I visited a builder of panel benders who wants to offer a twin-carriage gantry loader, with its squaring table, as an option on his 2,500 mm machine. Today two people feed the bender by hand and it waits for them. One arm shall bring blanks from a pallet on the left, by way of the table. The other shall take the folded panels to a pallet on the right. Both must reach the bender.

- **Volume and cost:** 60 sets a year, at a works cost of up to 40,000 euros each.
- **Ratings:** 50 kg an arm, 80 m/min along the line, 50 m/min up and down. Each of these moves repeats within 0.2 mm.
- **Sheets:** steel, stainless and aluminium, often oily, from 400 x 600 to 1,250 x 2,500 mm, the heaviest being 2 mm steel. Flanges stand up to 200 mm high. Resetting by hand between batches is accepted.
- **Pallets:** the sheets' long side lies across the line, but along it in the bender. The lowest sheet is 150 mm above the floor.
- **Space:** 13.5 m along the line and 4.5 m clear height. The hall crane lifts 1 t.
- **Bender:** it takes the blank 830 mm above the floor. The outer faces of its side frames are 3,400 mm apart. Each has four M16 threads on a 170 mm square, centred 1,340 mm up and 800 mm behind the middle of the blank.
- **Supply:** 380 V three-phase, 9.5 kW, and air at 6 bar. The bender's cabinet has room for the drives.
- **Safety:** no arm or sheet may drop if power or air fails, and the carriages must not collide. Emergency stop to ISO 13850, tied into the bender's own.
- **Duty:** two shifts in a heated workshop. Lubrication must not depend on the operator.

The designer's answer:

**What has to move, and where**

The heaviest blank is 2.5 x 1.25 m x 2 mm of steel, 49 kg. I estimate the frame that grips it at 58 kg, the arm at 72 kg and the carriage at 71 kg. So 251 kg runs along the beam with a full load, and 180 kg goes up and down.

The stations set the strokes. I put the squaring table's middle 3,130 mm left of the bender's. The table is 1,700 wide and a pallet sheet 1,250, so the pallet's middle lies at 850 + 625 + 45 = 1,520 further out, at 4,650. The loader runs from there to 350 past the bender's middle. The unloader runs from 350 left of it to 4,450 right. Sheets lie across the line on pallet and table but along it in the bender, so each arm needs a wrist that turns.

**A beam that is stiff where it matters**

Posts at the ends of a 10 m beam are the obvious layout. With a 200 x 200 x 8 tube (I = 3.6e7 mm4), one loaded carriage would then sag the middle by FL³/48EI = 6.7 mm, right at the bender. I put the posts 3,960 apart beside the bender instead and let the beam overhang. The same carriage now sags it 0.4 mm at the bender and 0.7 mm at the table. At the pallet, 2,670 mm out, it sags about 5 mm, but there the arm only has to find a stack, and sprung cups take that up. A 150 tube of the same wall has 0.4 times the inertia and would sag 13 mm.

The posts are 120 x 120 x 8 tube, 800 mm behind the arms. The widest blank passes 115 mm in front of them (740 - 625). A short cantilever carries the beam forward, and a stay bolts each post to the threads in the bender's side frame.

The beam is S355 box, 10,440 mm long, in two halves because our saw ends at 6 m. Milling a whole face that long is dear, so I weld on S235 pads and saddles and mill only those. The pads carry 6 mm of stock, against 2 mm of bow left after straightening.

**Driving the carriages**

Both carriages use the same 20 mm plate, bracket, arm and drives, which halves the number of different pieces and serves the cost. Rack and pinion suits this length, and two carriages can share one rack. The pinion has 30 teeth of module 2.

Along the beam, a 1 kW servo through 7:1 gives 3,000 / 7 x 0.1885 m = 80.8 m/min. Its 3.2 N m makes 686 N at the rack, and 2,058 N at peak, so 251 kg can accelerate at up to 8.2 m/s².

Upwards, a 3 kW servo through 10:1 reaches 56 m/min and gives 2,913 N. The load is 180 x 9.81 = 1,766 N, 61% of that. The motor's 16 N m brake holds 16 x 10 / 0.03 = 5,300 N, three times the load, so I leave out a counterbalance.

**One long arm**

A telescopic arm would save height but needs a second set of guides. A single 1,970 mm arm tops out at 3,930 mm, and its cable chain at about 4.0 m, which the hall allows. The arm is a 6063 extrusion, 140 x 160, with raised lands that are milled as seats for rails and rack. It needs its own die, spread over 120 arms a year.

Four size 25 blocks guide it from one side, in two pairs 275 mm apart. With the arm right down, frame and blank hang 2.0 m below the upper pair. Braking puts 108 x 8.2 x 2.03 / 0.275 / 2 = 3.3 kN on each lower block. The arm's own mass adds about a quarter, against a rating of 26.5 kN.

**Turning a 2.5 m sheet**

A planetary reducer with 5 arcmin of play would let the sheet's end wander 1.8 mm at 1,250 mm radius. A cycloidal one with 1 arcmin leaves 0.36 mm, and its main bearings carry the frame, so the wrist needs none of its own. At 164:1, a 750 W servo gives 295 N m. Frame and blank come to about 62 kg m², so a quarter turn at 90 deg/s takes about 1.4 s.

**Holding sheets from above**

Magnets would fail on aluminium and stainless, so I use vacuum. With all five bars set over the sheet, twenty 60 mm cups at 0.6 bar hold 20 x 170 = 3,400 N, seven times the heaviest blank. They are NBR, which withstands oil, and have ribs inside that press through the oil film and keep the sheet from sliding. Folded 5052 brackets and long stems set the lips 370 mm below the cross bars, so a 200 mm flange clears the bars even with the stems' 50 mm of spring used up.

Spines and cross bars are stock slotted profile. A welded frame would be stiffer, but cups and bars must move between batches, and profile needs little more than sawing. Cups that lie off the sheet are shut by a cock. Each frame has two ejectors, which keep sucking without current and have check valves for a loss of air.

**Squaring the blank**

The table is the same kind of profile, with a folded stainless deck and ball supports. Eight guided air cylinders of 25 mm bore push the sheet square. Four run out first at 6 bar, with 295 N each, and form the datum. The other four press at 3 bar with 147 N, so they stall against it. All clamp in slots. The end pushers stand on a tongue that lies under the sheet, so they can hang past the table's end for the longest blank.

**Cables, assembly and service**

Leads climb each post and run through a chain behind the beam. A second chain goes down to the arm, and hose and signal lead coil round the wrist. An automatic oiler on each carriage feeds felt pinions on both racks, and the guide blocks are self-lubricating.

The columns come first. The beam's middle lies 510 mm in front of the posts, but the feet's front jack screws only 85 mm, so the anchor nuts must be on before the crane lets go. Then come beam, stay bolts, rails, racks, carriages and arms. Each arm stays on the crane until its drive is in. Wrists, frames, chains, end stops and table follow. Jack screws set each drive pinion's mesh. For service, the arm is let down on its stop before its drive is loosened.

**Check against the brief**

- Payload 50 kg: met by drives and guides, and the cups hold its weight, as worked above. At 8.2 m/s² plain cups would need a friction of 50 x 8.2 / (3,400 - 491) = 0.14. Handbooks give oily metal about 0.1, so the sheet would slide and perhaps fall. The ribbed cups are therefore bought for at least 2 x 50 x 8.2 / 20 = 41 N sideways each on oily sheet, twice their share. Their grip on the oiliest sheet is to be tested.
- Speeds: met, 80.8 and 56 m/min at rated motor speed.
- Repeat within 0.2 mm: to be tested. Reducer play is 0.04 mm at the pinion and the tooth play 0.12 mm before the mesh is set. Sway comes on top: I estimate the first natural frequency at 8 Hz, and less than 6 Hz with both carriages at the ends. Braking at 8.2 m/s² then swings the arm by about 8.2 / (2π x 8)² = 3.2 mm, and at the ends by more than 5.7 mm, so a softer ramp or a wait must be worked out.
- Sheet sizes: met with resetting by hand. The pushers can be set from about 320 x 500 to 1,250 x 2,500 mm. For the smallest sheets the cups must be moved too.
- Flanges of 200 mm: met under the bars, with about 300 mm at worst. Under a bracket's foot there is less than 200 mm, so the brackets must be set clear of the flanges.
- Heights: met. The lips travel from 130 to 1,130 mm, which covers the lowest sheet and the bender's 830.
- Space: met, about 12.0 m even with frames turned at both ends, and 4.0 m high.
- Crane: met. The bare beam is the heaviest lift, at about 615 kg.
- Supply: met on average. The six motors are rated 9.5 kW together, but lifting a full load takes only 1,766 x 0.83 = 1.5 kW at the rack; short peaks while accelerating go higher. Both carriages at peak torque and full speed would take 2 x (2,058 x 1.33 + 5,826 x 0.83) = 15 kW, so the controller must stagger them. Nothing is fed above the 6 bar on hand. The drives stand in the bender's cabinet.
- Drops, collisions and emergency stop: to be tested. All six motors have spring brakes, and a laser switch stops both carriages when the arms are 3,350 mm apart. The frames meet at about 2,710 when both lie along the beam, but at up to 2,900 when both stand askew. If the mains fail, the spring brakes need 190 mm a carriage, and 2,900 + 2 x 190 = 3,280, so a setting of 3,200 would be 80 mm short. The controller keeps the unloader at least 250 mm right of the bender's middle while the loader is over the table: the arms are then 3,130 + 250 = 3,380 mm apart, and don't trip the switch. The table's stop button is in series with the bender's own, for a category 1 stop, which ISO 13850 allows; the circuit's performance level is still to be calculated.
- Lubrication: met by the oilers and the blocks. How long the oilers' 250 ml and the guides last at two shifts isn't worked out yet.
- Cost: not costed, so the 40,000 euros stay open until parts and hours are priced. Stock profile, sawn bar, laser-cut plate, milled pads and the shared carriage serve it.

Weak spots remain. Downwards, I estimate that the brake alone needs 105 of the 110 mm before the buffer. Its closing time must be measured before release; if it is slower, the arm stop has to sit higher. At the beam's ends, rubber buffers would suit a creeping carriage, not the 223 J of one at full speed with a failed brake. So each end stop holds a shock absorber of 50 mm stroke, good for 680 J, which takes this and the motor's push: 223 + 2,058 x 0.05 = 326 J. Its force peaks at about 1.5 x 326 / 0.05 = 9.8 kN, 60 mm out from the beam. Of the stop's four M8 screws, the two on the carriage's side are then pulled with 5.8 kN each, a third of their preload of about 17 kN, and each of the four has at most 2.5 kN of shear. The carriage stops at up to (9,800 - 2,058) / 251 = 31 m/s², which asks 77 N of each cup, so the blank may fly off, and only the fence keeps people from it. That is unsolved: the fence isn't in the model, and the builder must say what it withstands. Absorbers of 110 mm stroke would keep each cup within its 41 N. The wrist's 0.36 mm at the sheet's end is left for the bender's own gauging. Whether it has any is a question to the builder; if not, the wrist needs a finer reducer.

design.py (build123d, millimetres) builds the pieces and their assembly, and ends with product, the parts list, where each made piece names the folder of its shop programs. Its other words: bodies: what moves as one, the first standing still; joins: how the copies of a body hold; joints: a tree, each at 0 in the pose drawn; couples: gears, screws, belts and cables; cables: drawn only; order: each copy with the way it comes from, and how far; show: about six seconds of the product at work; stands: false if it is held, hung or bolted down; mounted: what a wall, door or bench holds; slings: cloth or cord fast to two bodies; part_of: the larger machine; yearly: how many are made in a year; spec: the ratings, loads, sizes and flows of such a product; drives: what moves each axis; tools: tool points with their payload. Part 1 of 4:

FILE: design.py
"""Twin-carriage gantry loader for a 2500 mm panel bender: 50 kg an arm, X 80 m/min, Z 50 m/min, with its squaring table.

x runs along the beam, y towards the bender, z up. The origin is on the floor, under the beam's middle, in the plane of the arms.
"""

import math
from collections import defaultdict

from build123d import *


# ---- Pose and strokes
CARRIAGE_X = (-3300, 250)  # loader, unloader
ARM_Z = (1780, 1700)  # the arms' lower ends
WRIST_ANGLE = (0, 180)
X_TRAVEL = ((-4650, 350), (-350, 4450))  # 250 short of the shock absorbers: a loaded carriage brakes from full speed in 200
Z_TRAVEL = (950, 1950)
WRIST_TRAVEL = (0, 180)
SPEED = {"X": 1333, "Z": 833, "C": 90, "pusher": 200}  # mm or degrees a second
PAYLOAD = 50  # kg an arm
BLANK_T, BENDER_TABLE = 2, 830  # the heaviest blank is 2500 x 1250 x 2; the height at which the bender takes it
OVERRUN = (110, 50)  # from the lower and the upper end of the Z stroke to its buffer: what the brake alone needs from full speed

# ---- Screws and nuts, by thread; on carriages, arms and frames all but the lock nuts go in with medium thread locker
PITCH = {4: 0.7, 5: 0.8, 6: 1, 8: 1.25, 10: 1.5, 12: 1.75, 16: 2}
CORE = {4: 3.3, 5: 4.2, 6: 5, 8: 6.8, 10: 8.5, 12: 10.2, 16: 14}
CLEAR = {4: 4.5, 5: 5.5, 6: 6.6, 8: 9, 10: 11, 12: 13.5, 16: 17.5}
HEAD = {4: 7, 5: 8.5, 6: 10, 8: 13, 10: 16, 12: 18}
SOCKET = {4: 3, 5: 4, 6: 5, 8: 6, 10: 8, 12: 10}
COUNTERBORE = {6: 11, 8: 15}
SUNK_HEAD = 2.24  # ISO 10642, times the thread
HEXAGON, NUT_H, THIN_NUT_H = {6: 10, 8: 13, 12: 18, 16: 24, 45: 55}, {6: 5.2, 8: 6.8, 12: 10.8, 16: 14.8}, {12: 6, 16: 8}
WASHER = {8: (8.4, 16, 1.6), 16: (17, 30, 3)}  # ISO 7089: bore, outside, thickness
G_EIGHTH = 9.73  # G1/8
LEAD_IN = 0.5
EDGE_BREAK = 0.4  # at 45 degrees, on pieces that are too long for the tumbler
DOWEL_GRIP, DOWEL_PLAY = 0.03, 0.04  # a dowel's tight hole is reamed so much under its size, and its free one so much over
EAR_T, THICK_EAR_T = 4, 6  # of the bought boxes

# ---- Slotted aluminium profile, slot 8
SLOT_W, SLOT_LIP, SLOT_DEEP = 8.2, 4.5, 12.2
SLOT_LEDGE, SLOT_ROOM, SLOT_FLOOR = 7, 12, 5.8  # half widths
GRID, SKIN, PROFILE_R, NODE, RIB = 40, 2, 3, 12.4, 2.5
CAP_T, CAP_PEG = 4, 8
CAP_GRIP_D, CAP_SLIM_D, CAP_RIB = CORE[8] + 0.04, 5.4, 0.8  # a slim peg has 0.7 of room all round; the ports' distances stray by up to 0.6
ACCESS_D, ACCESS_LEFT = 13.2, 10.5  # an M8 head goes in through the profile and bears on the far slot's lips; what the hole leaves

# ---- Profile rail, size 25
RAIL_W, RAIL_H, RAIL_WAIST, RAIL_PITCH, RAIL_SINK = 23, 22, 16.6, 60, 9
BLOCK_L, BLOCK_STEEL, BLOCK_W, BLOCK_H, BLOCK_GAP, BLOCK_HOLES, BLOCK_DEEP = 84, 58, 48, 40, 5.5, 35, 8

# ---- Rack and pinions, module 2, 20 degrees
MODULE, PRESSURE, BACKLASH = 2, 20, 0.12
TOOTH = math.pi * MODULE
RACK_W, RACK_BACK, RACK_HOLE_Y, RACK_SINK, RACK_HOLE_TEETH = 24, 22, 14, 6.5, 20
X_RACK_TEETH, X_RACKS, X_RACK_SHIFT, Z_RACK_TEETH = 320, 5, 100, 220
PINION_TEETH, PINION_HUB_D, PINION_L = 30, 45, 48
PINION_R = MODULE * PINION_TEETH / 2
FELT_TEETH, FELT_W, FELT_OUT, FELT_AXLE_D = 18, 20, 17, 10
FELT_R = MODULE * FELT_TEETH / 2

# ---- Servos: frame, length, spigot, bolt circle, screw, shaft, shaft length, encoder cap and its length
SERVO = {"X": (110, 190, 95, 130, 8, 19, 45, 72, 35), "Z": (130, 215, 110, 145, 8, 24, 45, 90, 30), "C": (80, 112, 70, 90, 6, 19, 35, 64, 20)}
SERVO_FLANGE, SERVO_SPIGOT_H = 12, 3
SOCKET_TURN = {"X": 0, "Z": -90, "C": 0}
RATIO = {"X": 7, "Z": 10, "C": 164}  # frame and blank, 62 kg m2, are then 8 times the wrist motor's own inertia
MOTOR_TORQUE = {"X": 3.2, "Z": 9.5, "C": 2.4}  # N m rated; arm, frame and blank take 60% of Z's
PEAK = {"X": 3, "Z": 2, "C": 2}  # each drive's current limit, times the rated torque
BRAKE_TORQUE = {"X": 8, "Z": 16, "C": 3.2}  # N m, spring-applied, in each motor
EFFICIENCY = {"X": 0.92, "Z": 0.92, "C": 0.75}

# ---- Planetary reducers, size 90
REDUCER_L, REDUCER_D, REDUCER_FLANGE, REDUCER_FLANGE_T, REDUCER_ADAPTER_T = 110, 88, 90, 14, 30
REDUCER_SPIGOT, REDUCER_SPIGOT_H, REDUCER_CIRCLE = 80, 8, 100
CLAMP_D, CLAMP_Z, CLAMP_SCREW, CLAMP_SLIT = 48, (-101, -81), (17, 5, -91), 1.5  # the input's slit collar
MOTOR_THREAD_L = 14
COLLAR_D, COLLAR_L, SHAFT_D, SHAFT_L = 30, 20, 22, 66
KEY_W, KEY_L, KEY_SEAT, KEY_WAY, KEY_AT = 6, 32, 3.5, 2.8, 43  # DIN 6885 A
SHAFT_WASHER_D, SHAFT_WASHER_T = 32, 6
DRIVE_PLATE = (134, 200, 10)
DRIVE_SLOTS, DRIVE_SLOT_W, DRIVE_ADJUST = (100, 160), 10, 6
JACK_BAR, JACK_GAP, JACK_PITCH, JACK_FIX = (120, 16, 16), 6, 50, 96

# ---- Cycloidal reducer of the wrist, size 42, with main bearings and output flange; its input end is as on the planetary ones
CYCLOID_D, CYCLOID_Z, CYCLOID_FLANGE_D, CYCLOID_CIRCLE, CYCLOID_SCREWS = 130, (-55, 22), 159, 145, 8
OUTPUT_D, OUTPUT_FACE, OUTPUT_RACE, OUTPUT_CIRCLE, OUTPUT_THREAD_L, OUTPUT_RECESS = 104, 26, (116, -25, 12), 80, 14, (40, 5)

# ---- Beam
BEAM_L = 10440
BEAM_W, BEAM_H, BEAM_WALL, BEAM_R = 200, 200, 8, 16
BEAM_Z, BEAM_FRONT = 2160, 190
BEAM_Y = BEAM_FRONT + BEAM_W / 2
X_RAIL_L, X_RAIL_Z, X_RACK_Z = 3720, (20, 180), 130
SHORT_RAIL_L = BEAM_L - 2 * X_RAIL_L  # it lies at opposite ends of the two rows, so that no rail joint meets another, or a pad's
PAD_T, PAD_SHOULDER, PAD_STOCK = 10, 2, 6  # the stock takes up the 2 mm of bow that straightening leaves in the welded beam
PAD_W, RAIL_PAD_L, PAD_RIM = 30, 1740, 5  # pads in lengths that the long mill takes
RAIL_PAD_Y = (-RAIL_W / 2 - PAD_RIM, PAD_W - RAIL_W / 2 - PAD_RIM)
RACK_PAD_TOP = X_RAIL_Z[1] + RAIL_PAD_Y[0] - X_RACK_Z  # against the upper rail pad: one seam joins the two
RACK_PAD_Y = (RACK_PAD_TOP - PAD_W, RACK_PAD_TOP)
CAP_PLATE_T, CAP_INSET = 5, 5
HEAVY_BEND_R = 12  # in 8 mm steel
SADDLE, SADDLE_OUT, FACING = (640, 150, 22), 150, 3  # saddles and head plates are faced after welding
LUG_X, LUG_W, LUG_H, LUG_T, LUG_EYE = (-1750, -800, 1150, 2100), 64, 90, 12, 22
STOP, STOP_X, STOP_HOLES, STOP_SINK = (60, 105, 95), 5182, (36, 76), 23
ABSORBER_D, ABSORBER_PITCH, ABSORBER_L, ABSORBER_OUT, ABSORBER_NUT_H = 45, 1.5, 120, 5, 10  # the body is threaded all along
ABSORBER_ROD, ABSORBER_HEAD = (14, 50), (35, 20)
BUFFER_D, BUFFER_H, BUFFER_STUD = 30, 20, 20
CAM, CAM_PITCH, CAM_BEYOND = (240, 18, 5), 160, 10  # a cam begins so far beyond the end of its stroke

# ---- Columns
COLUMN_X, COLUMN_Y, POST, POST_WALL = 1980, 800, 120, 8  # the widest blank passes 115 in front of the posts
HEAD_PLATE, HEAD_BOLTS, HEAD_DOWEL, HEAD_DOWEL_L, HEAD_SLOT = (340, 150, 22), (280, 100), 12, 32, 20
POST_TOP = BEAM_Z - SADDLE[2] - HEAD_PLATE[2]
CANTILEVER_FRONT = 200
CANTILEVER_L = COLUMN_Y - POST / 2 - CANTILEVER_FRONT
FOOT_PLATE, ANCHORS = (360, 360, 20), (290, 290)  # the posts go down behind the fronts of the bender's side cabinets
FOOT_JACKS, FOOT_JACK_L = (290, 170), 60  # four screws lift each column by up to 25, to level and plumb it; the gap is then grouted
POST_FOOT = FOOT_PLATE[2]
POST_L = POST_TOP - POST_FOOT
HOST_X, STAY_Z = 1700, 1340  # a stay holds each post to the bender's side frame
STAY_PLATE, STAY_BOLTS, STAY_BOLT_L, STAY_ADJUST = (240, 240, 20), (170, 170), 50, 20
STAY_L = COLUMN_X - POST / 2 - STAY_PLATE[2] - HOST_X
GUSSET, HEAD_GUSSET, GUSSET_T, GUSSET_TIP = (120, 200), (50, 104), 10, 10
BOX, BOX_Z, BOX_EARS = (120, 200, 80), 1150, 224
AIR_UNIT_Z, AIR_UNIT_EARS = 800, (64, 20)
AIR_FEED, STOP_FEED, BUS_FEED, DUMP_FEED = 105, 120, 135, 150  # the table's lines drop so far from the post's middle, clear of the turning blank
CLEAT, CLEAT_Z, CLEAT_EARS = (120, 24, 68), 2020, 48  # takes the weight of the leads on a post
LEAD_D = (9, 7, 11, 7, 12, 7, 8, 5, 8)  # power and encoder of C, X and Z; bus, earth, air
POST_EARTH_Z, EARTH_LUG_T, EARTH_LUG_MOUTH = (1500, 2090), 1.5, (24, 0, 2.8)

# ---- Cable chains: height, width, bend radius, pitch
X_CHAIN, Z_CHAIN = (68, 90, 100, 75), (47, 75, 75, 50)
CHAIN_WALL = 1.5  # the links' ribbed cheeks and bars as plain walls
X_CHAIN_Y, X_CHAIN_Z, X_CHAIN_FIXED, X_CHAIN_LOOP, X_CHAIN_END = 550, 2375, 2400, (-4770, 3350), (-290, 500)
Z_CHAIN_X, Z_CHAIN_LOOP, Z_CHAIN_FIXED, Z_CHAIN_END = -130, (3410, 3780), 430, 110
END_L, END_T, END_HOLES, END_SCREW_BACK = 100, 2, 40, 70
TRAY_L, TRAY_W, TRAY_H, TRAY_T, TRAY_START = 1600, 140, 62, 3, 2250  # two in a row carry each chain to the end of the stroke
TRAY_TONGUE = (110, TRAY_W - 5 * TRAY_T)  # only the floor runs on to each tray's ends
TRAY_Y = X_CHAIN_Y + 7
TRAY_Z = X_CHAIN_Z - X_CHAIN[0] / 2 - TRAY_T
TRAY_ARM, TRAY_ARM_T, TRAY_ARM_PITCH, TRAY_SCREW_Y = (60, 240, 80), 8, 900, 48

# ---- Carriage: x from the arm's axis, heights from the beam's underside
PLATE_T = 20
PLATE_BACK = BEAM_FRONT - PAD_T - BLOCK_H
PLATE_FRONT = PLATE_BACK - PLATE_T
PLATE_OUTLINE = [(-175, -105), (200, -105), (200, -35), (365, -35), (365, 310), (250, 310), (250, 440), (-175, 440)]
PLATE_R, PLATE_WINDOW, BLOCK_SINK = 12, 80, 7
X_BLOCK_X = (-125, 295)
X_DRIVE = (297, X_RACK_Z - PINION_R)
Z_RACK_X = 64
Z_DRIVE = (Z_RACK_X + PINION_R, 370)
X_FELT, Z_FELT = (205, X_RACK_Z - FELT_R), (Z_RACK_X + FELT_R, 250)
X_SENSORS, Z_SENSOR, SENSOR_GAP = ((-150, 54), (-150, 73)), (0, 270), 2  # loader and unloader have a track of cams each, both below the X pinion's washer
SENSOR_L, SHEET_SENSOR_L, SHEET_SENSOR_H = 80, 60, 21
CAM_REACH = CAM_BEYOND + CAM[0] / 2
X_CAMS = [(end + x + side * CAM_REACH, z) for (x, z), ends in zip(X_SENSORS, X_TRAVEL) for side, end in zip((-1, 1), ends)]
RANGER_BASE, RANGER, RANGER_LENS, REFLECTOR = (76, 56, 4), (44, 56, 45), 26, (6, 56, 50)
BRACKET_X, BRACKET_Y, BRACKET_Z = (120, 190), (-90, PLATE_FRONT), (-125, 245)
BRACKET_FLOOR, BRACKET_RIM, BRACKET_FOOT, BRACKET_R = 18, 15, 25, 11
BRACKET_SCREW_X, BRACKET_SCREW_Z, BRACKET_ACCESS, BRACKET_NOTCH = 162, (195, 45, -65), 20, (12, 8)
BRACKET_DOWEL_X, BRACKET_DOWEL_Z, DOWEL_D, DOWEL_L = 150, (150, -20), 8, 24
BRACKET_SLOT_L, BRACKET_SLOT_DEEP = 16, 14  # for the lower dowel
Z_BLOCK_Z = (-85, 190)
Z_STOP, Z_STOP_Z, Z_STOP_HOLES, Z_STOP_THREAD_L = (40, 40, 44), 50, 22, 15
SHELF_X, SHELF_W, SHELF_T, SHELF_FOOT, SHELF_HOLES, SHELF_HOLES_Z = (-95, 305), 100, 8, 235, (60, 40), 270
SHELF_TOP = X_CHAIN_Z + 2 * X_CHAIN[2] - X_CHAIN[0] / 2 - BEAM_Z
SHELF_REACH, SHELF_TONGUE = 195, 100
GUIDE_W, GUIDE_H, GUIDE_T, GUIDE_Z, GUIDE_SCREW_Z = 88, 25, 3, (305, 1150), 318
OILER, OILER_AT, OILER_EARS = (90, 150, 90), (195, 360), (50, -87)
IO_BOX, IO_AT, IO_EARS = (150, 50, 25), (175, 240), 134
PLATE_EARTH, OIL_FITTING_H = (-25, 300), 16

# ---- Arm: x and y from its axis, heights from its lower end
ARM_W, ARM_D, ARM_L, ARM_WALL, ARM_SLOT_DEEP = 140, 160, 1970, 3, 13
ARM_SLOTS = (-35, 0, 35)
ARM_BACK_SLOTS = (RACK_HOLE_Y - Z_RACK_X, 0, Z_RACK_X - RACK_HOLE_Y)
Z_RAIL_Y, Z_RAIL_L, LAND_W, LAND_H = 50, 1920, 32, 10
ARM_PORTS, ARM_BOSS, ARM_THREAD_L, ARM_CAP_T = (108, 112), (28, 22), 25, 10
Z_RACK_AT, RACK_SEAT_H, RACK_LAND_X, RACK_LAND_H, RACK_RELIEF = 1040, 2, (34, 61), 6, 12  # the rack's seat is milled into a raised land
Z_RACK_TOP = Z_RACK_AT + Z_RACK_TEETH * TOOTH / 2
SLOT_BAR = (13, 6)
ARM_STOP, ARM_STOP_HOLES, ARM_STOP_SINK, ARM_BUFFER_H = (104, 36, 44), (42, 66, 90), 14, 25
CHAIN_PLATE_X, CHAIN_PLATE_Z, CHAIN_PLATE_T = (-190, -70, 25), (5, 935), 5
CHAIN_TAB_H, CHAIN_TAB_Z, CHAIN_TAB_HOLES = 100, (455, 885), 54
CHAIN_WINDOW_D, CHAIN_WINDOW_Z, CHAIN_WINDOW_PITCH = 55, 442, 108

# ---- Wrist: heights from the arm's lower end
WRIST_W, WRIST_T, CHEEK_H, CHEEK_WINDOW, CHEEK_SCREWS, CHEEK_THREAD_L = 210, 20, 260, (70, 160), 110, 18
CHEEK_X = (WRIST_W - WRIST_T) / 2
TIE_H, TIE_T, TIE_ARCH, TIE_SCREW_Z, TIE_THREAD_L = 90, 6, (150, 35), -68, 12
BASE_Y, BASE_BORE = (-82, 118), CYCLOID_D + 0.04
BASE_TOP = -WRIST_T - CHEEK_H
FRAME_Z = -360  # top of the frame's plate
HUB_FLANGE_D, HUB_FLANGE_T, HUB_NECK_D, HUB_SPIGOT_H, HUB_PILOT_D, HUB_PILOT_H = 170, 17, 114, 4, 50, 6
HUB_H, HUB_SINK, HUB_SCREWS, HUB_DOWEL_Y, HUB_PLAY = BASE_TOP - OUTPUT_FACE - FRAME_Z, 26, (100, 110), 72, 0.02
# The stops meet 40 degrees beyond each end of the range; the brake alone stops the loaded frame in 13.
TURN_STOP_W, TURN_STOP_H, TURN_STOP_R, TURN_STOP_ANGLE = 30, 45, 103, 20
TURN_STOP_HOLES, TURN_STOP_THREAD_L, TURN_BUFFER_Z = 28, 17, 30
COIL_R = (140, 151)  # air hose and signal lead round the wrist

# ---- Vacuum frame: heights from the top of its plate
FRAME_PLATE, FRAME_WINDOWS_X, FRAME_WINDOW_Y, FRAME_SCREW_X = (1040, 580, 10), ((110, 280), (340, 450)), (50, 240), (-485, -310, -140, 140, 310, 485)
SPINE_L, SPINE_Y, BAR_L = 2700, 270, 1140
BAR_X = ((-1290, -620, -200, 210, 1150), (-1320, -600, 100, 470, 1270))  # set by hand in the slots
BAR_SCREW_Y = (-SPINE_Y, GRID / 2, SPINE_Y)
BAR_UNDER = -FRAME_PLATE[2] - 2 * GRID
CUP_X, CUP_Y = -35, ((-500, -170, 170, 500), (-420, -140, 140, 420))
DROP_H, DROP_T, DROP_R, DROP_LEFT, DROP_RIGHT, DROP_TOE = 185, 8, 14, -22, (28, 8), -52
DROP_FLANGE, DROP_SCREW_Y, DROP_FOOT, DROP_TOE_Y, DROP_STEM_Y = 56, -38, 54, 20, 36
DROP_TOE_R, DROP_STRAIGHT, STEM_HOLE, DROP_EYE = 8, 24, 16.5, (8, -46)
STEM_THREAD, STEM_D, STEM_SLEEVE, STEM_TOP, STEM_L = 16, 12, (-10, 45), 57, 152
STEM_HEAD_D = 14  # both lock nuts, M16 x 1.5 with a core of 14.4, go on over the plunger's head
CUP_D, CUP_H, CUP_NECK, CUP_BEAD = 60, 33, 8, (15, 4)
CUP_RIBS, CUP_RIB_R, CUP_RIB = 8, 16, (10, 2, 14)  # they bear on the sheet once the lip has given 2
LIP_Z = BAR_UNDER - DROP_H - STEM_L - CUP_H
ELBOW_H, ELBOW_REACH, COCK_HANDLE = 14, 21, (18, 4, 7)
PROBE_BAR, PROBE_Y, PROBE_HEAD = 2, -50, (36, 70)  # on the loader only, where the smallest blank still lies under it
EJECTOR, EJECTOR_AT, EJECTOR_EARS = (34, 110, 58), ((-485, -140), (-310, -140)), 126
SPLITTER, SPLITTER_Y, SPLITTER_PORTS = (24, 76, 20), -135, (-28, -14, 14, 28)
TUBE_D, SOCKET_D = 6, 8.2  # the push-in sockets take 8 mm tube

# ---- Squaring table: x and y from its middle
TABLE_X, TABLE_W, TABLE_L, TABLE_PROFILE = -3130, 1700, 2500, 80
LEG_Z, LOW_RAIL_Z, LEG_THREAD_L = (45, 605), 380, 45
LEG_X, LEG_Y = (TABLE_W - TABLE_PROFILE) / 2, (TABLE_L - TABLE_PROFILE) / 2
FRAME_TOP = LEG_Z[1] + TABLE_PROFILE
SIDE_RAIL_L, CROSS_RAIL_L, LOW_RAIL_L = TABLE_L - 2 * CAP_T, TABLE_W - 2 * TABLE_PROFILE, LEG_Y - TABLE_PROFILE
ANGLE_LEG, ANGLE_T, ANGLE_STRUT, ANGLE_WALL, ANGLE_W, ANGLE_HOLE = 82, 6, 60, 5, 36, 70
TRACK_W, TRACK_SCREW_Y = 120, (GRID / 2 - LEG_Y, GRID / 2, LEG_Y - GRID / 2)
DECK_H, DECK_T, DECK_X = 80, 2.5, (TRACK_W / 2 + 1, TABLE_W / 2)
DECK_TOP, DECK_RELIEF = FRAME_TOP + DECK_H, 2.5 * DECK_T
DECK_SCREWS = [*((LEG_X - GRID / 2, y) for y in (-1050, -300, 300, 1050)), *((195, y) for y in TRACK_SCREW_Y)]
SPACER_D, SPACER_WALL = 20, 5
BALL_X, BALL_PITCH, BALL_ROWS, BALL_D, BALL_H, BALL_STUD = (110, 280, 450, 620), 150, (1, 2, 3, 4, 6, 7, 8), 16, 25, 11
STATION_Y, PUSHER_X, END_PUSHER_Y = (-750, 0, 750), (270, 310, 460), 180
SHORT_STATION_Y = (-225, 225)  # slots to which the outer pushers are moved for blanks under 1500 long
SPARE_LOOP, SPARE_LOOP_Z = 250, (690, 620)  # the outer pushers' lines lie in a loop under the deck, long enough for those slots
# The pushers are set by hand, for blanks from 320 x 500 to 1250 x 2500. Those on the right and at the rear are the datum: they run out
# first, at 6 bar, and their stroke ends on the blank's edge. The others, set 5 closer, stall against the blank at 3 bar: the end, then the side.
# For blanks under 1 mm their regulator is turned down to 1 bar, so that the blank stays flat.
DECK_SLOT_X, TUBE_HOLE_D, TUBE_HOLE_AT, SHEET_SENSOR = (340, 832), 20, (745, 75), (130, 75)
BUSH_FLANGE, BUSH_BORE, BUSH_L, BUSH_BARB = (24, 2), 17, 10, 0.5
TRACK_HOLE, COWL, COWL_WALL = (86, 1220), (26, 18), 2  # an end pusher's lines leave its cowl flat, 10 below the blank; it is turned outward for the longest
CYLINDER, CYLINDER_HOLES, CYLINDER_SINK, GUIDE_ROD_Y, PUSH_STROKE = (95, 90, 42), (55, 38), 7, 33, 50
DATUM_FORCE, PRESS_FORCE = 295, 147  # N, at 6 and at 3 bar
RISER, RISER_TAIL_T, RISER_SCREW_X, RISER_THREAD_L = (140, 80, 30), 10, (-104, -128), 13
YOKE_X, FINGER, FINGER_Z, FINGER_HOLES, FINGER_SINK = (2, 12), (80, 80, 15), 12, 32, 7
NUT_BAR = (44, 25, 8)
VALVES, VALVES_X, VALVES_EARS = (200, 60, 60), 300, 224
DUMP, DUMP_X, DUMP_EARS, DUMP_PORT_Z = (60, 40, 70), 580, 84, 40
BUTTON_BOX, BUTTON_X, BUTTON_EARS = (68, 68, 53), -600, 88

UP, DOWN = (Align.CENTER, Align.CENTER, Align.MIN), (Align.CENTER, Align.CENTER, Align.MAX)
PX, PY, PZ = Vector(1, 0, 0), Vector(0, 1, 0), Vector(0, 0, 1)


# ---- Patterns
def corners(w, h, centre=(0, 0)):
    return [(centre[0] + i * w / 2, centre[1] + j * h / 2) for i, j in ((-1, -1), (1, -1), (1, 1), (-1, 1))]


def row(count, pitch, y=0, x=0):
    return [(x + (k - (count - 1) / 2) * pitch, y) for k in range(count)]


def ring(diameter, count, start=0):
    turns = (math.radians(start + 360 * k / count) for k in range(count))
    return [(diameter / 2 * math.cos(t), diameter / 2 * math.sin(t)) for t in turns]


def rail_holes(length):
    return row(round(length / RAIL_PITCH), RAIL_PITCH)


def rack_holes(teeth, y=RACK_HOLE_Y):
    return row(teeth // RACK_HOLE_TEETH, RACK_HOLE_TEETH * TOOTH, y)


def at(origin=(0, 0, 0), z=PZ, x=PX):
    """A place, by its origin and the ways that its z and x point."""
    return Plane(origin, x_dir=x, z_dir=z).location


def level(z):
    return Pos(0, 0, z)


CAM_SCREWS = row(2, CAM_PITCH)
CAM_HOLES = [(abs(x) + u, math.copysign(1, x) * (z - BEAM_H / 2)) for x, z in X_CAMS for u, _ in CAM_SCREWS]  # the left half lies upside down; spare holes vent the tube
HEAD_DOWELS = row(2, HEAD_BOLTS[0])
X_BLOCKS = [(x, z) for x in X_BLOCK_X for z in X_RAIL_Z]
X_BLOCK_SCREWS = [spot for block in X_BLOCKS for spot in corners(BLOCK_HOLES, BLOCK_HOLES, block)]
Z_BLOCKS = [(y, z) for y in (-Z_RAIL_Y, Z_RAIL_Y) for z in Z_BLOCK_Z]
Z_BLOCK_SCREWS = [spot for block in Z_BLOCKS for spot in corners(BLOCK_HOLES, BLOCK_HOLES, block)]
END_SCREWS = [(-END_SCREW_BACK, y) for y, _ in row(2, END_HOLES)]
JACK_AT = DRIVE_PLATE[1] / 2 + JACK_GAP + JACK_BAR[1] / 2
OILER_SCREWS = row(2, OILER_EARS[0], OILER_EARS[1])
GUIDE_SCREWS = row(2, END_HOLES, GUIDE_SCREW_Z, Z_CHAIN_X)
GUIDE_END_SCREWS = row(2, END_HOLES, Z_CHAIN_FIXED - END_SCREW_BACK, Z_CHAIN_X)
PLATE_DOWELS = [(BRACKET_DOWEL_X, z) for z in BRACKET_DOWEL_Z]
PLATE_SENSORS = [*X_SENSORS, Z_SENSOR]  # M12 x 1
PLATE_TAPS = {
    5: row(2, IO_EARS, IO_AT[1], IO_AT[0]),
    6: [*(s for x in SHELF_X for s in corners(*SHELF_HOLES, (x, SHELF_HOLES_Z))), *GUIDE_SCREWS, *GUIDE_END_SCREWS, PLATE_EARTH, *((OILER_AT[0] + x, OILER_AT[1] + y) for x, y in OILER_SCREWS)],
    8: [*corners(*DRIVE_SLOTS, X_DRIVE), *corners(*DRIVE_SLOTS[::-1], Z_DRIVE), *row(2, JACK_FIX, X_DRIVE[1] - JACK_AT, X_DRIVE[0]),
        *((Z_DRIVE[0] + JACK_AT, Z_DRIVE[1] + z) for z, _ in row(2, JACK_FIX)), X_FELT, Z_FELT],
    12: [(BRACKET_SCREW_X, z) for z in BRACKET_SCREW_Z],
}
TRAY_SCREWS = row(2, TRAY_ARM_PITCH, TRAY_SCREW_Y)
TRAY_ARM_TAPS = [(0, TRAY_Y + TRAY_SCREW_Y - BEAM_FRONT - BEAM_W)]
TRAY_END_X = TRAY_L / 2 - (X_CHAIN_FIXED - END_SCREW_BACK - TRAY_START)
TRAY_END_SCREWS = corners(2 * TRAY_END_X, END_HOLES, (0, X_CHAIN_Y - TRAY_Y))
BOX_SCREWS, CLEAT_SCREWS = ([(0, -pitch / 2), (0, pitch / 2)] for pitch in (BOX_EARS, CLEAT_EARS))
AIR_UNIT_SCREWS = row(2, *AIR_UNIT_EARS)
POST_UNITS = {"Connector box": (BOX_Z, BOX_SCREWS), "Air unit": (AIR_UNIT_Z, AIR_UNIT_SCREWS), "Cable cleat": (CLEAT_Z, CLEAT_SCREWS)}
POST_TAPS = [*((x, z + y) for z, screws in POST_UNITS.values() for x, y in screws), *((0, z) for z in POST_EARTH_Z)]
BEAM_EARTH = at((COLUMN_X, BEAM_W / 2, 0), PY, -PZ)
CHAIN_PLATE_SCREWS = [s for z in CHAIN_TAB_Z for s in corners(ARM_SLOTS[1] - ARM_SLOTS[0], CHAIN_TAB_HOLES, (ARM_SLOTS[0] / 2, z))]
CHAIN_PLATE_END_SCREWS = row(2, END_HOLES, Z_CHAIN_END - END_SCREW_BACK, Z_CHAIN_X)
CYCLOID_HOLES, OUTPUT_HOLES = (ring(circle, CYCLOID_SCREWS, 180 / CYCLOID_SCREWS) for circle in (CYCLOID_CIRCLE, OUTPUT_CIRCLE))
HUB_DOWELS = [(0, -HUB_DOWEL_Y), (0, HUB_DOWEL_Y)]
BASE_STOP_SCREWS = row(2, TURN_STOP_HOLES, TURN_STOP_R)
FRAME_STOP_SCREWS = [(-y, x) for x, y in BASE_STOP_SCREWS]
TURN_STOP_SLOPE = math.tan(math.radians(TURN_STOP_ANGLE))
TURN_BUFFERS = [at((side * TURN_STOP_R * TURN_STOP_SLOPE, 0, TURN_BUFFER_Z), (side, -TURN_STOP_SLOPE, 0), PZ) for side in (-1, 1)]
FRAME_SCREWS = [(x, y) for y in BAR_SCREW_Y for x in FRAME_SCREW_X]
EJECTOR_SCREWS = [(x, y + side * EJECTOR_EARS / 2) for x, y in EJECTOR_AT for side in (-1, 1)]
BALLS = [(x, side * k * BALL_PITCH) for x in BALL_X for k in BALL_ROWS for side in (-1, 1)]
TUBE_HOLES = [(TUBE_HOLE_AT[0], y + side * TUBE_HOLE_AT[1]) for y in STATION_Y for side in (-1, 1)]
CYLINDER_SCREWS = corners(*CYLINDER_HOLES, (-CYLINDER[0] / 2, 0))
RISER_SCREWS = [(x, 0) for x in RISER_SCREW_X]
END_RISER_SCREWS = [(-x, 0) for x in RISER_SCREW_X]
CLAMP_SEAT = at(CLAMP_SCREW, PY)
NUT_BAR_TAPS = row(2, RISER_SCREW_X[0] - RISER_SCREW_X[1])
FINGER_SCREWS = row(2, FINGER_HOLES, RISER[2] + CYLINDER[2] / 2 - FINGER_Z)
TRACK_SCREWS = [(x, y) for y in TRACK_SCREW_Y for x in (-GRID, GRID)]
ABSORBER_SEAT = at((-STOP[0] / 2, 0, BEAM_FRONT - PLATE_BACK + PLATE_T / 2), -PX, PY)
ARM_BUFFER = at((0, 0, ARM_BUFFER_H), -PX, PY)
VALVE_SEAT = Pos(VALVES_X, -GRID / 2, LOW_RAIL_Z + TABLE_PROFILE / 2)
DUMP_SEAT = Pos(DUMP_X, GRID / 2, LOW_RAIL_Z + TABLE_PROFILE / 2)
BUTTON_SEAT = at((BUTTON_X, TABLE_L / 2, FRAME_TOP - GRID / 2), PY, -PX)


# ---- Features, cut into the part that is being built, from the face `on` down its -z
def holes(on, spots, d, depth):
    with Locations(on), Locations(*spots):
        Cylinder(d / 2, depth, align=DOWN, mode=Mode.SUBTRACT)


def blind_threads(on, spots, d, depth):
    holes(on, spots, d, depth)
    holes(on, spots, CORE[d], depth + 3 * PITCH[d])


def counterbores(on, spots, d, sink, depth):
    holes(on, spots, CLEAR[d], depth)
    holes(on, spots, COUNTERBORE[d], sink)


def countersinks(on, spots, d, depth):
    holes(on, spots, CLEAR[d], depth)
    with Locations(on), Locations(*spots):
        Cone(0, SUNK_HEAD * d / 2, SUNK_HEAD * d / 2, align=DOWN, mode=Mode.SUBTRACT)


def disc(d, z0, z1, mode=Mode.ADD):
    with Locations((0, 0, min(z0, z1))):
        Cylinder(d / 2, abs(z1 - z0), align=UP, mode=mode)


def break_edges(part, t):
    """Chamfers both sides of every cut made so far through a plate or sheet of this thickness."""
    cuts, skins = set(), set()
    for face in part.faces():
        (cuts if 2 * face.area / face.outer_wire().length < t else skins).update(face.edges())
    chamfer([edge for edge in part.edges() if edge in cuts and edge in skins], EDGE_BREAK)


def circles(part, d):
    return [e for e in part.edges().filter_by(GeomType.CIRCLE) if abs(2 * e.radius - d) < 1e-4]


# ---- Sections
def hexagon(across, z=0):
    with BuildSketch() as outline:
        RegularPolygon(across / 2, 6, major_radius=False)
    return level(z) * outline.sketch


def outline_of(points, plane=Plane.XY):
    with BuildSketch() as outline:
        with BuildLine():
            Polyline(*points, close=True)
        make_face()
    return plane * outline.sketch


def folded(points, t, plane, radius=None):
    """The section of a sheet that is bent at this inner radius, or at t; points lie on its middle line."""
    with BuildSketch() as section:
        with BuildLine() as middle:
            FilletPolyline(*points, radius=(radius or t) + t / 2)
        add(Face(middle.wire().offset_2d(t / 2, side=Side.LEFT)))
        add(Face(middle.wire().offset_2d(t / 2, side=Side.RIGHT)))
    return plane * section.sketch


def mirrored(half):
    return [*half, *((-x, y) for x, y in reversed(half))]


def slot_shape(deep):
    knee = deep - SLOT_ROOM + SLOT_FLOOR
    return outline_of(mirrored([(SLOT_W / 2, 0), (SLOT_W / 2, -SLOT_LIP), (SLOT_LEDGE, -SLOT_LIP), (SLOT_LEDGE, -SKIN), (SLOT_ROOM, -SKIN), (SLOT_ROOM, -knee), (SLOT_FLOOR, -deep)]))


def slot_lining(deep, wall):
    knee, mitre = deep - SLOT_ROOM + SLOT_FLOOR, 0.4 * wall
    return outline_of(mirrored([(SLOT_ROOM + wall, 0), (SLOT_ROOM + wall, -knee - mitre), (SLOT_FLOOR + mitre, -deep - wall)]))


def slot_places(face, turn, offsets):
    return [Rot(0, 0, turn) * Pos(u, face) for u in offsets]


def profile_section(w, h):
    """A light slot 8 profile on the 40 mm grid; the square 80 has a middle port for an M12 foot."""
    across, along = ([u for u, _ in row(size // GRID, GRID)] for size in (w, h))
    slots = [s for turn in (0, 180) for s in slot_places(h / 2, turn, across) + slot_places(w / 2, turn + 90, along)]
    nodes = [(x, y) for x in across for y in along]
    with BuildSketch() as section:
        RectangleRounded(w, h, PROFILE_R)
        Rectangle(w - 2 * SKIN, h - 2 * SKIN, mode=Mode.SUBTRACT)
        with Locations(*slots):
            add(slot_lining(SLOT_DEEP, SKIN))
        with Locations(*nodes):
            Rectangle(NODE, NODE)
        if w == h == TABLE_PROFILE:
            for turn in (45, -45):
                Rectangle(GRID * math.sqrt(2), RIB, rotation=turn)
            Circle(CORE[12] / 2 + 2 * SKIN)
            Circle(CORE[12] / 2, mode=Mode.SUBTRACT)
        elif h > GRID:
            with Locations(*[(x, 0) for x in across]):
                Rectangle(RIB, GRID)
        with Locations(*slots):
            add(slot_shape(SLOT_DEEP), mode=Mode.SUBTRACT)
        with Locations(*nodes):
            Circle(CORE[8] / 2, mode=Mode.SUBTRACT)
    return section.sketch


def arm_section():
    """The arm's profile as extruded: two raised lands for the rails on +x, and one for the rack on +y."""
    slots = [*slot_places(ARM_D / 2, 180, ARM_SLOTS), *slot_places(ARM_W / 2, 90, ARM_SLOTS), *slot_places(ARM_D / 2, 0, ARM_BACK_SLOTS),
             *slot_places(ARM_W / 2, -90, [0]), *slot_places(ARM_W / 2 + LAND_H, -90, (-Z_RAIL_Y, Z_RAIL_Y))]
    with BuildSketch() as section:
        RectangleRounded(ARM_W, ARM_D, PROFILE_R)
        Rectangle(ARM_W - 2 * ARM_WALL, ARM_D - 2 * ARM_WALL, mode=Mode.SUBTRACT)
        with Locations(*[(ARM_W / 2, side * Z_RAIL_Y) for side in (-1, 1)]):
            Rectangle(LAND_H + PAD_SHOULDER, LAND_W, align=(Align.MIN, Align.CENTER))
        with Locations((RACK_LAND_X[0], ARM_D / 2)):
            Rectangle(RACK_LAND_X[1] - RACK_LAND_X[0], RACK_LAND_H, align=Align.MIN)
        with Locations(*slots):
            add(slot_lining(ARM_SLOT_DEEP, ARM_WALL))
        Rectangle(ARM_W, ARM_WALL)
        Rectangle(ARM_WALL, ARM_D)
        with Locations(*corners(*ARM_PORTS)):
            Rectangle(*ARM_BOSS)
            Circle(CORE[10] / 2, mode=Mode.SUBTRACT)
        with Locations(*slots):
            add(slot_shape(ARM_SLOT_DEEP), mode=Mode.SUBTRACT)
            Rectangle(SLOT_W, 2 * RACK_LAND_H, mode=Mode.SUBTRACT)
    return section.sketch


def tube_section(w, h, wall, plane=Plane.XY):
    with BuildSketch() as section:
        RectangleRounded(w, h, BEAM_R)
        RectangleRounded(w - 2 * wall, h - 2 * wall, BEAM_R - wall, mode=Mode.SUBTRACT)
    return plane * section.sketch


def rail_section(play):
    w, n, h = RAIL_W / 2 + play, RAIL_WAIST / 2 + play, RAIL_H
    return outline_of(mirrored([(w, 0), (w, h * 0.45), (n, h * 0.58), (n, h * 0.68), (w, h * 0.8), (w, h * 0.95 + play), (w - h * 0.05, h + play)]), Plane.YZ)


def gear_outline(teeth, z):
    """Involute teeth, the first along +x."""
    pitch = MODULE * teeth / 2
    base = pitch * math.cos(math.radians(PRESSURE))

    def involute(r):
        angle = math.acos(min(1, base / r))
        return math.tan(angle) - angle

    radii = (pitch - 1.25 * MODULE, base, pitch, pitch + MODULE / 2, pitch + MODULE)
    flank = [(r, (TOOTH - BACKLASH) / 4 / pitch + involute(pitch) - involute(r)) for r in radii]
    tooth = [*((r, -a) for r, a in flank), *reversed(flank)]
    return outline_of([(r * math.cos(a + k * math.tau / teeth), r * math.sin(a + k * math.tau / teeth)) for k in range(teeth) for r, a in tooth], Plane.XY.offset(z))


# ---- Beam
def make_beam_tube():  # half the beam, butt-welded to the other at mid-span, because the saw ends at 6 m
    with BuildPart() as tube:
        extrude(tube_section(BEAM_W, BEAM_H, BEAM_WALL, Plane.YZ), BEAM_L / 2, dir=PX)
        front = at((0, -BEAM_W / 2, 0), -PY)
        holes(front, corners(*STOP_HOLES, (STOP_X, 0)), 8, BEAM_WALL)
        holes(front, CAM_HOLES, 6, BEAM_WALL)
        holes(BEAM_EARTH, [(0, 0)], 6, BEAM_WALL)
    return tube.part


def make_rail_pad():  # seat and shoulder for a size 25 rail, M6 at 60; y = 0 is the rail's middle
    with BuildPart() as pad:
        with Locations((0, RAIL_PAD_Y[0], 0)):
            Box(RAIL_PAD_L, PAD_W, PAD_T + PAD_SHOULDER, align=(Align.CENTER, Align.MIN, Align.MIN))
        with Locations((0, -RAIL_W / 2, PAD_T)):
            Box(RAIL_PAD_L, PAD_W, PAD_SHOULDER, align=(Align.CENTER, Align.MIN, Align.MIN), mode=Mode.SUBTRACT)
        holes(level(PAD_T), rail_holes(RAIL_PAD_L), 6, PAD_T)
    return pad.part


def make_rack_pad():  # seat and shoulder for a 24 x 24 rack; y = 0 is the pitch line
    with BuildPart() as pad:
        low, high = RACK_PAD_Y
        section = [(low, 0), (high, 0), (high, PAD_T + PAD_SHOULDER), (RACK_BACK, PAD_T + PAD_SHOULDER), (RACK_BACK, PAD_T), (low, PAD_T)]
        extrude(outline_of(section, Plane.YZ), X_RACK_TEETH * TOOTH / 2, both=True)
        holes(level(PAD_T), rack_holes(X_RACK_TEETH), 6, PAD_T)
    return pad.part


def tube_cap(w, h):
    with BuildPart() as cap:
        with BuildSketch():
            RectangleRounded(w - 2 * CAP_INSET, h - 2 * CAP_INSET, BEAM_R - CAP_INSET)
        extrude(amount=CAP_PLATE_T)
    return cap.part


def make_beam_cap():
    return tube_cap(BEAM_W, BEAM_H)


def make_saddle():  # its origin is over the column
    with BuildPart() as saddle:
        with BuildSketch(), Locations((SADDLE_OUT, 0)):
            RectangleRounded(*SADDLE[:2], 5)
        extrude(amount=SADDLE[2])
        holes(level(SADDLE[2]), corners(*HEAD_BOLTS), 16, SADDLE[2])
        holes(level(SADDLE[2]), HEAD_DOWELS, HEAD_DOWEL - DOWEL_GRIP, SADDLE[2])
    return saddle.part


def make_lifting_lug():
    with BuildPart() as lug:
        with BuildSketch() as outline:
            Rectangle(LUG_W, LUG_H, align=(Align.CENTER, Align.MIN))
            fillet(outline.vertices().group_by(Axis.Y)[-1], LUG_W / 4)
            with Locations((0, LUG_H - LUG_W / 2)):
                Circle(LUG_EYE / 2, mode=Mode.SUBTRACT)
        extrude(amount=LUG_T)
    return lug.part


def make_tray_arm():
    with BuildPart() as arm:
        (w, reach, drop), half = TRAY_ARM, TRAY_ARM_T / 2
        extrude(folded([(half, -drop), (half, -half), (reach, -half)], TRAY_ARM_T, Plane.YZ, HEAVY_BEND_R), w / 2, both=True)
        holes(level(0), TRAY_ARM_TAPS, 6, TRAY_ARM_T)
    return arm.part


def make_chain_tray():
    with BuildPart() as tray:
        side = (TRAY_W - TRAY_T) / 2
        extrude(folded([(-side, TRAY_H), (-side, TRAY_T / 2), (side, TRAY_T / 2), (side, TRAY_H)], TRAY_T, Plane.YZ), TRAY_L / 2 - TRAY_TONGUE[0], both=True)
        break_edges(tray, TRAY_T)
        with BuildPart() as tongues:
            Box(TRAY_L, TRAY_TONGUE[1], TRAY_T, align=UP)
            break_edges(tongues, TRAY_T)
        holes(level(TRAY_T), TRAY_SCREWS + TRAY_END_SCREWS, CLEAR[6], TRAY_T)
    return tray.part


def make_end_stop():  # its shock absorber points to -x, in line with the carriage plate
    with BuildPart() as stop:
        Box(*STOP, align=UP)
        counterbores(level(STOP[2]), corners(*STOP_HOLES), 8, STOP_SINK, STOP[2])
        holes(ABSORBER_SEAT, [(0, 0)], ABSORBER_D, STOP[0])
    return stop.part


def make_limit_cam():  # on the beam it is shimmed to the switch's gap
    with BuildPart() as cam:
        with BuildSketch():
            RectangleRounded(*CAM[:2], 3)
        extrude(amount=CAM[2])
        countersinks(level(CAM[2]), CAM_SCREWS, 6, CAM[2])
    return cam.part


# ---- Column
def make_post():
    with BuildPart() as post:
        extrude(tube_section(POST, POST, POST_WALL), POST_L, dir=PZ)
        holes(at((0, POST / 2, -POST_FOOT), PY, -PX), POST_TAPS, 6, POST_WALL)
    return post.part


def make_cantilever():
    with BuildPart() as cantilever:
        extrude(tube_section(POST, POST, POST_WALL), CANTILEVER_L, dir=PZ)
        holes(at((0, -POST / 2, CANTILEVER_L / 4), -PY), [(0, 0)], 6, POST_WALL)  # vent
    return cantilever.part


def make_stay_tube():
    with BuildPart() as tube:
        extrude(tube_section(POST, POST, POST_WALL), STAY_L, dir=PZ)
        holes(at((0, -POST / 2, STAY_L / 2), -PY), [(0, 0)], 6, POST_WALL)  # vent
    return tube.part


def make_stay_plate():  # shimmed against the bender's side frame, and bolted to it with four M16 once the beam is level
    with BuildPart() as plate:
        with BuildSketch():
            RectangleRounded(*STAY_PLATE[:2], 20)
            with Locations(*corners(*STAY_BOLTS)):
                SlotCenterToCenter(STAY_ADJUST, 20, rotation=90, mode=Mode.SUBTRACT)
        extrude(amount=STAY_PLATE[2])
    return plate.part


def make_post_cap():
    return tube_cap(POST, POST)


def make_foot_plate():  # the site's four M16 anchors and their nuts go in before the column leaves the crane: the beam's weight lies in front of the feet
    with BuildPart() as plate:
        with BuildSketch():
            RectangleRounded(*FOOT_PLATE[:2], 20)
        extrude(amount=FOOT_PLATE[2])
        holes(level(FOOT_PLATE[2]), corners(*ANCHORS), 20, FOOT_PLATE[2])
        holes(level(FOOT_PLATE[2]), corners(*FOOT_JACKS), 16, FOOT_PLATE[2])
    return plate.part


def head_slot():
    with BuildSketch() as slot, Locations(HEAD_DOWELS[1]):
        SlotOverall(HEAD_SLOT, HEAD_DOWEL + DOWEL_PLAY)
    return slot.sketch


def make_head_plate():  # a hole for one of the saddle's dowels and a slot for the other, so that their pitch needn't match
    with BuildPart() as plate:
        with BuildSketch():
            RectangleRounded(*HEAD_PLATE[:2], 5)
        extrude(amount=HEAD_PLATE[2])
        holes(level(HEAD_PLATE[2]), corners(*HEAD_BOLTS), CLEAR[16], HEAD_PLATE[2])
        holes(level(HEAD_PLATE[2]), HEAD_DOWELS[:1], HEAD_DOWEL + DOWEL_PLAY, HEAD_PLATE[2])
        extrude(head_slot(), HEAD_PLATE[2], mode=Mode.SUBTRACT)
    return plate.part


def gusset(w, h):
    with BuildPart() as plate:
        extrude(outline_of([(0, 0), (w, 0), (w, GUSSET_TIP), (GUSSET_TIP, h), (0, h)]), GUSSET_T, dir=PZ)
    return plate.part


def make_gusset():
    return gusset(*GUSSET)


def make_head_gusset():
    return gusset(*HEAD_GUSSET)


# ---- Carriage
def make_carriage_plate():  # lies on its back: y is the height
    with BuildPart() as plate:
        with BuildSketch() as outline:
            Polygon(*PLATE_OUTLINE, align=None)
            fillet(outline.vertices(), PLATE_R)
        extrude(amount=PLATE_T)
        front = level(PLATE_T)
        holes(front, [X_DRIVE, Z_DRIVE], PLATE_WINDOW, PLATE_T)
        break_edges(plate, PLATE_T)
        counterbores(front, X_BLOCK_SCREWS, 6, BLOCK_SINK, PLATE_T)
        for thread, spots in PLATE_TAPS.items():
            holes(front, spots, thread, PLATE_T)
        holes(front, PLATE_SENSORS, 12, PLATE_T)
        holes(front, PLATE_DOWELS, DOWEL_D - DOWEL_GRIP, PLATE_T)
    return plate.part

def bracket_pocket():
    (front, back), (low, high) = BRACKET_Y, BRACKET_Z
    with BuildSketch() as pocket, Locations((front + BRACKET_RIM, low + BRACKET_RIM)):
        RectangleRounded(back - front - BRACKET_RIM - BRACKET_FOOT, high - low - 2 * BRACKET_RIM, BRACKET_R, align=Align.MIN)
    return pocket.sketch


def bracket_slot():  # a hole for one of the plate's dowels and a slot for the other, so that their pitch needn't match
    with BuildSketch() as slot, Locations((BRACKET_DOWEL_Z[1], BRACKET_DOWEL_X - BRACKET_X[0])):
        SlotOverall(BRACKET_SLOT_L, DOWEL_D + DOWEL_PLAY)
    return Plane.YZ.offset(BRACKET_Y[1]) * slot.sketch


def make_z_bracket():  # lies on the face that carries the blocks: x is the depth, y the height
    (left, right), (front, back), (low, high) = BRACKET_X, BRACKET_Y, BRACKET_Z
    with BuildPart() as bracket:
        with Locations((front, low)):
            Box(back - front, high - low, right - left, align=Align.MIN)
        chamfer(bracket.edges(), EDGE_BREAK)
        extrude(level(BRACKET_FLOOR) * bracket_pocket(), right - left, mode=Mode.SUBTRACT)
        chamfer(bracket.edges(Select.LAST).group_by(Axis.Z)[-1], EDGE_BREAK)
        holes(level(BRACKET_FLOOR), Z_BLOCK_SCREWS, CLEAR[6], BRACKET_FLOOR)
        holes(level(BRACKET_FLOOR), row(2, Z_STOP_HOLES, Z_STOP_Z), CLEAR[8], BRACKET_FLOOR)
        screws = [(z, BRACKET_SCREW_X - left) for z in BRACKET_SCREW_Z]
        holes(at((back, 0, 0), PX, PY), screws, CLEAR[12], BRACKET_FOOT)
        holes(at((front + BRACKET_RIM, 0, 0), PX, PY), screws, BRACKET_ACCESS, BRACKET_RIM)  # the driver's way to those screws
        with Locations(*[(front, z, y) for z, y in screws]):
            Box(*BRACKET_NOTCH[::-1], right - left, align=(Align.MIN, Align.CENTER, Align.MIN), mode=Mode.SUBTRACT)
        holes(at((back, 0, 0), PX, PY), [(BRACKET_DOWEL_Z[0], BRACKET_DOWEL_X - left)], DOWEL_D + DOWEL_PLAY, BRACKET_FOOT)
        extrude(bracket_slot(), BRACKET_SLOT_DEEP, dir=-PX, mode=Mode.SUBTRACT)
    return bracket.part


def make_z_stop():  # the arm's two buffers meet it
    with BuildPart() as stop:
        Box(*Z_STOP, align=DOWN)
        blind_threads(level(0), row(2, Z_STOP_HOLES), 8, Z_STOP_THREAD_L)
    return stop.part


def make_drive_plate():  # takes a size 90 reducer from -z: spigot 80 H7, M6 on a circle of 100; +y points at the rack
    with BuildPart() as plate:
        with BuildSketch():
            RectangleRounded(*DRIVE_PLATE[:2], 8)
            Circle(REDUCER_SPIGOT / 2, mode=Mode.SUBTRACT)
            with Locations(*corners(*DRIVE_SLOTS)):
                SlotCenterToCenter(DRIVE_ADJUST, DRIVE_SLOT_W, rotation=90, mode=Mode.SUBTRACT)
        extrude(amount=DRIVE_PLATE[2])
        chamfer(circles(plate, REDUCER_SPIGOT), LEAD_IN)
        countersinks(level(DRIVE_PLATE[2]), ring(REDUCER_CIRCLE, 4, 45), 6, DRIVE_PLATE[2])
    return plate.part


def make_jack_bar():  # two M8 screws in it push the drive into mesh
    with BuildPart() as bar:
        Box(*JACK_BAR, align=UP)
        holes(level(JACK_BAR[2]), row(2, JACK_FIX), CLEAR[8], JACK_BAR[2])
        holes(at((0, -JACK_BAR[1] / 2, JACK_BAR[2] / 2), -PY), row(2, JACK_PITCH), 8, JACK_BAR[1])
    return bar.part


def make_shaft_washer():  # draws the pinion against the shaft's collar
    with BuildPart() as washer:
        disc(SHAFT_WASHER_D, 0, SHAFT_WASHER_T)
        chamfer(circles(washer, SHAFT_WASHER_D), LEAD_IN)
        countersinks(level(SHAFT_WASHER_T), [(0, 0)], 8, SHAFT_WASHER_T)
    return washer.part


def shelf_taps(side):
    return [(side * (SHELF_REACH + x), X_CHAIN_Y - PLATE_BACK + y) for x, y in END_SCREWS]


def chain_shelf(side):
    """Carries the X chain's moving end over the beam; side is the way that the chain leaves. z = 0 is its top, y = 0 the plate's back."""
    middle = X_CHAIN_Y - PLATE_BACK
    with BuildPart() as shelf:
        section = [(SHELF_T / 2, SHELF_FOOT - SHELF_TOP), (SHELF_T / 2, -SHELF_T / 2), (middle + SHELF_TONGUE / 2, -SHELF_T / 2)]
        extrude(folded(section, SHELF_T, Plane.YZ, HEAVY_BEND_R), SHELF_W / 2, both=True)
        break_edges(shelf, SHELF_T)
        with BuildPart() as tongue:
            with Locations((side * SHELF_REACH / 2, middle, 0)):
                Box(SHELF_REACH, SHELF_TONGUE, SHELF_T, align=DOWN)
            break_edges(tongue, SHELF_T)
        holes(at((0, 0, SHELF_HOLES_Z - SHELF_TOP), -PY), corners(*SHELF_HOLES), CLEAR[6], SHELF_T)
        holes(level(0), shelf_taps(side), 6, SHELF_T)
    return shelf.part


def make_left_chain_shelf():
    return chain_shelf(-1)


def make_right_chain_shelf():
    return chain_shelf(1)


def make_chain_guide():  # backs the Z chain's fixed run; drawn as on the carriage plate
    with BuildPart() as guide:
        left, right = Z_CHAIN_X - GUIDE_W / 2 - GUIDE_T, Z_CHAIN_X + GUIDE_W / 2
        section = folded([(left, GUIDE_H), (left, GUIDE_T / 2), (right, GUIDE_T / 2)], GUIDE_T, Plane.XZ.offset(-GUIDE_Z[0]))
        extrude(section, GUIDE_Z[1] - GUIDE_Z[0], dir=PY)
        break_edges(guide, GUIDE_T)
        holes(level(GUIDE_T), GUIDE_SCREWS + GUIDE_END_SCREWS, CLEAR[6], GUIDE_T)
    return guide.part


# ---- Arm
def make_arm():
    with BuildPart() as arm:
        extrude(arm_section(), ARM_L, dir=PZ)
        with Locations(*[(ARM_W / 2 + LAND_H, side * (Z_RAIL_Y + (LAND_W - RAIL_W) / 2), 0) for side in (-1, 1)]):
            Box(PAD_SHOULDER, LAND_W, ARM_L, align=(Align.MIN, Align.CENTER, Align.MIN), mode=Mode.SUBTRACT)  # each rail lies against a shoulder
        with Locations((Z_RACK_X, ARM_D / 2 + RACK_SEAT_H, Z_RACK_TOP)):  # the rack too, and the arm hangs on its upper end
            for w, length in ((RACK_BACK, Z_RACK_TOP), (ARM_W / 2, RACK_RELIEF)):
                Box(w, RACK_LAND_H, length, align=(Align.MAX, Align.MIN, Align.MAX), mode=Mode.SUBTRACT)
        for end in (level(ARM_L), at(z=-PZ)):
            holes(end, corners(*ARM_PORTS), 10, ARM_THREAD_L)
    return arm.part


def slot_bar(length, spots):
    with BuildPart() as bar:
        Box(length, *SLOT_BAR, align=DOWN)
        holes(level(0), spots, 6, SLOT_BAR[1])
    return bar.part


def make_rail_bar():
    return slot_bar(Z_RAIL_L, rail_holes(Z_RAIL_L))


def make_rack_bar():
    return slot_bar(Z_RACK_TEETH * TOOTH, rack_holes(Z_RACK_TEETH, 0))


def make_arm_cap():
    with BuildPart() as cap:
        with BuildSketch():
            RectangleRounded(ARM_W, ARM_D, PROFILE_R)
        extrude(amount=ARM_CAP_T)
        countersinks(level(ARM_CAP_T), corners(*ARM_PORTS), 10, ARM_CAP_T)
    return cap.part


def make_arm_stop():  # its buffer stands on x = 0
    with BuildPart() as stop:
        Box(*ARM_STOP, align=(Align.MIN, Align.CENTER, Align.MIN))
        counterbores(level(ARM_STOP[2]), [(x, 0) for x in ARM_STOP_HOLES], 8, ARM_STOP_SINK, ARM_STOP[2])
        blind_threads(ARM_BUFFER, [(0, 0)], 8, BUFFER_STUD + 2)
    return stop.part


def make_chain_plate():  # backs the Z chain's moving run
    (left, edge, right), (low, high) = CHAIN_PLATE_X, CHAIN_PLATE_Z
    with BuildPart() as plate:
        with BuildSketch() as outline:
            with Locations((left, low)):
                Rectangle(edge - left, high - low, align=Align.MIN)
            with Locations(*[(left, z) for z in CHAIN_TAB_Z]):
                Rectangle(right - left, CHAIN_TAB_H, align=(Align.MIN, Align.CENTER))
            fillet(outline.vertices(), 4)
        extrude(amount=CHAIN_PLATE_T)
        front = level(CHAIN_PLATE_T)
        holes(front, [(Z_CHAIN_X, CHAIN_WINDOW_Z + k * CHAIN_WINDOW_PITCH) for k in (-3, -2, -1, 1, 2, 3)], CHAIN_WINDOW_D, CHAIN_PLATE_T)
        break_edges(plate, CHAIN_PLATE_T)
        holes(front, CHAIN_PLATE_SCREWS + CHAIN_PLATE_END_SCREWS, CLEAR[6], CHAIN_PLATE_T)
    return plate.part


# ---- Wrist
def make_wrist_top():
    with BuildPart() as top:
        Box(WRIST_W, ARM_D, WRIST_T, align=DOWN)
        holes(level(0), corners(*ARM_PORTS), CLEAR[10], WRIST_T)
        holes(level(0), corners(2 * CHEEK_X, CHEEK_SCREWS), CLEAR[8], WRIST_T)
    return top.part


def make_wrist_cheek():  # lies flat: x is the height
    with BuildPart() as cheek:
        with BuildSketch():
            Rectangle(CHEEK_H, ARM_D)
            SlotOverall(*CHEEK_WINDOW[::-1], mode=Mode.SUBTRACT)
        extrude(amount=WRIST_T / 2, both=True)
        for side in (-1, 1):
            blind_threads(at((side * CHEEK_H / 2, 0, 0), side * PX, PY), row(2, CHEEK_SCREWS), 8, CHEEK_THREAD_L)
            blind_threads(at((CHEEK_H / 2 + WRIST_T + TIE_SCREW_Z, side * ARM_D / 2, 0), side * PY), [(0, 0)], 6, TIE_THREAD_L)
    return cheek.part


def make_wrist_tie():
    with BuildPart() as tie:
        with BuildSketch() as outline:
            Rectangle(WRIST_W, TIE_H, align=(Align.CENTER, Align.MAX))
            with Locations((0, -TIE_H)):
                Rectangle(*TIE_ARCH, align=(Align.CENTER, Align.MIN), mode=Mode.SUBTRACT)
            fillet(outline.vertices(), 4)
        extrude(amount=TIE_T)
        holes(level(TIE_T), row(2, 2 * CHEEK_X, TIE_SCREW_Z), CLEAR[6], TIE_T)
    return tie.part
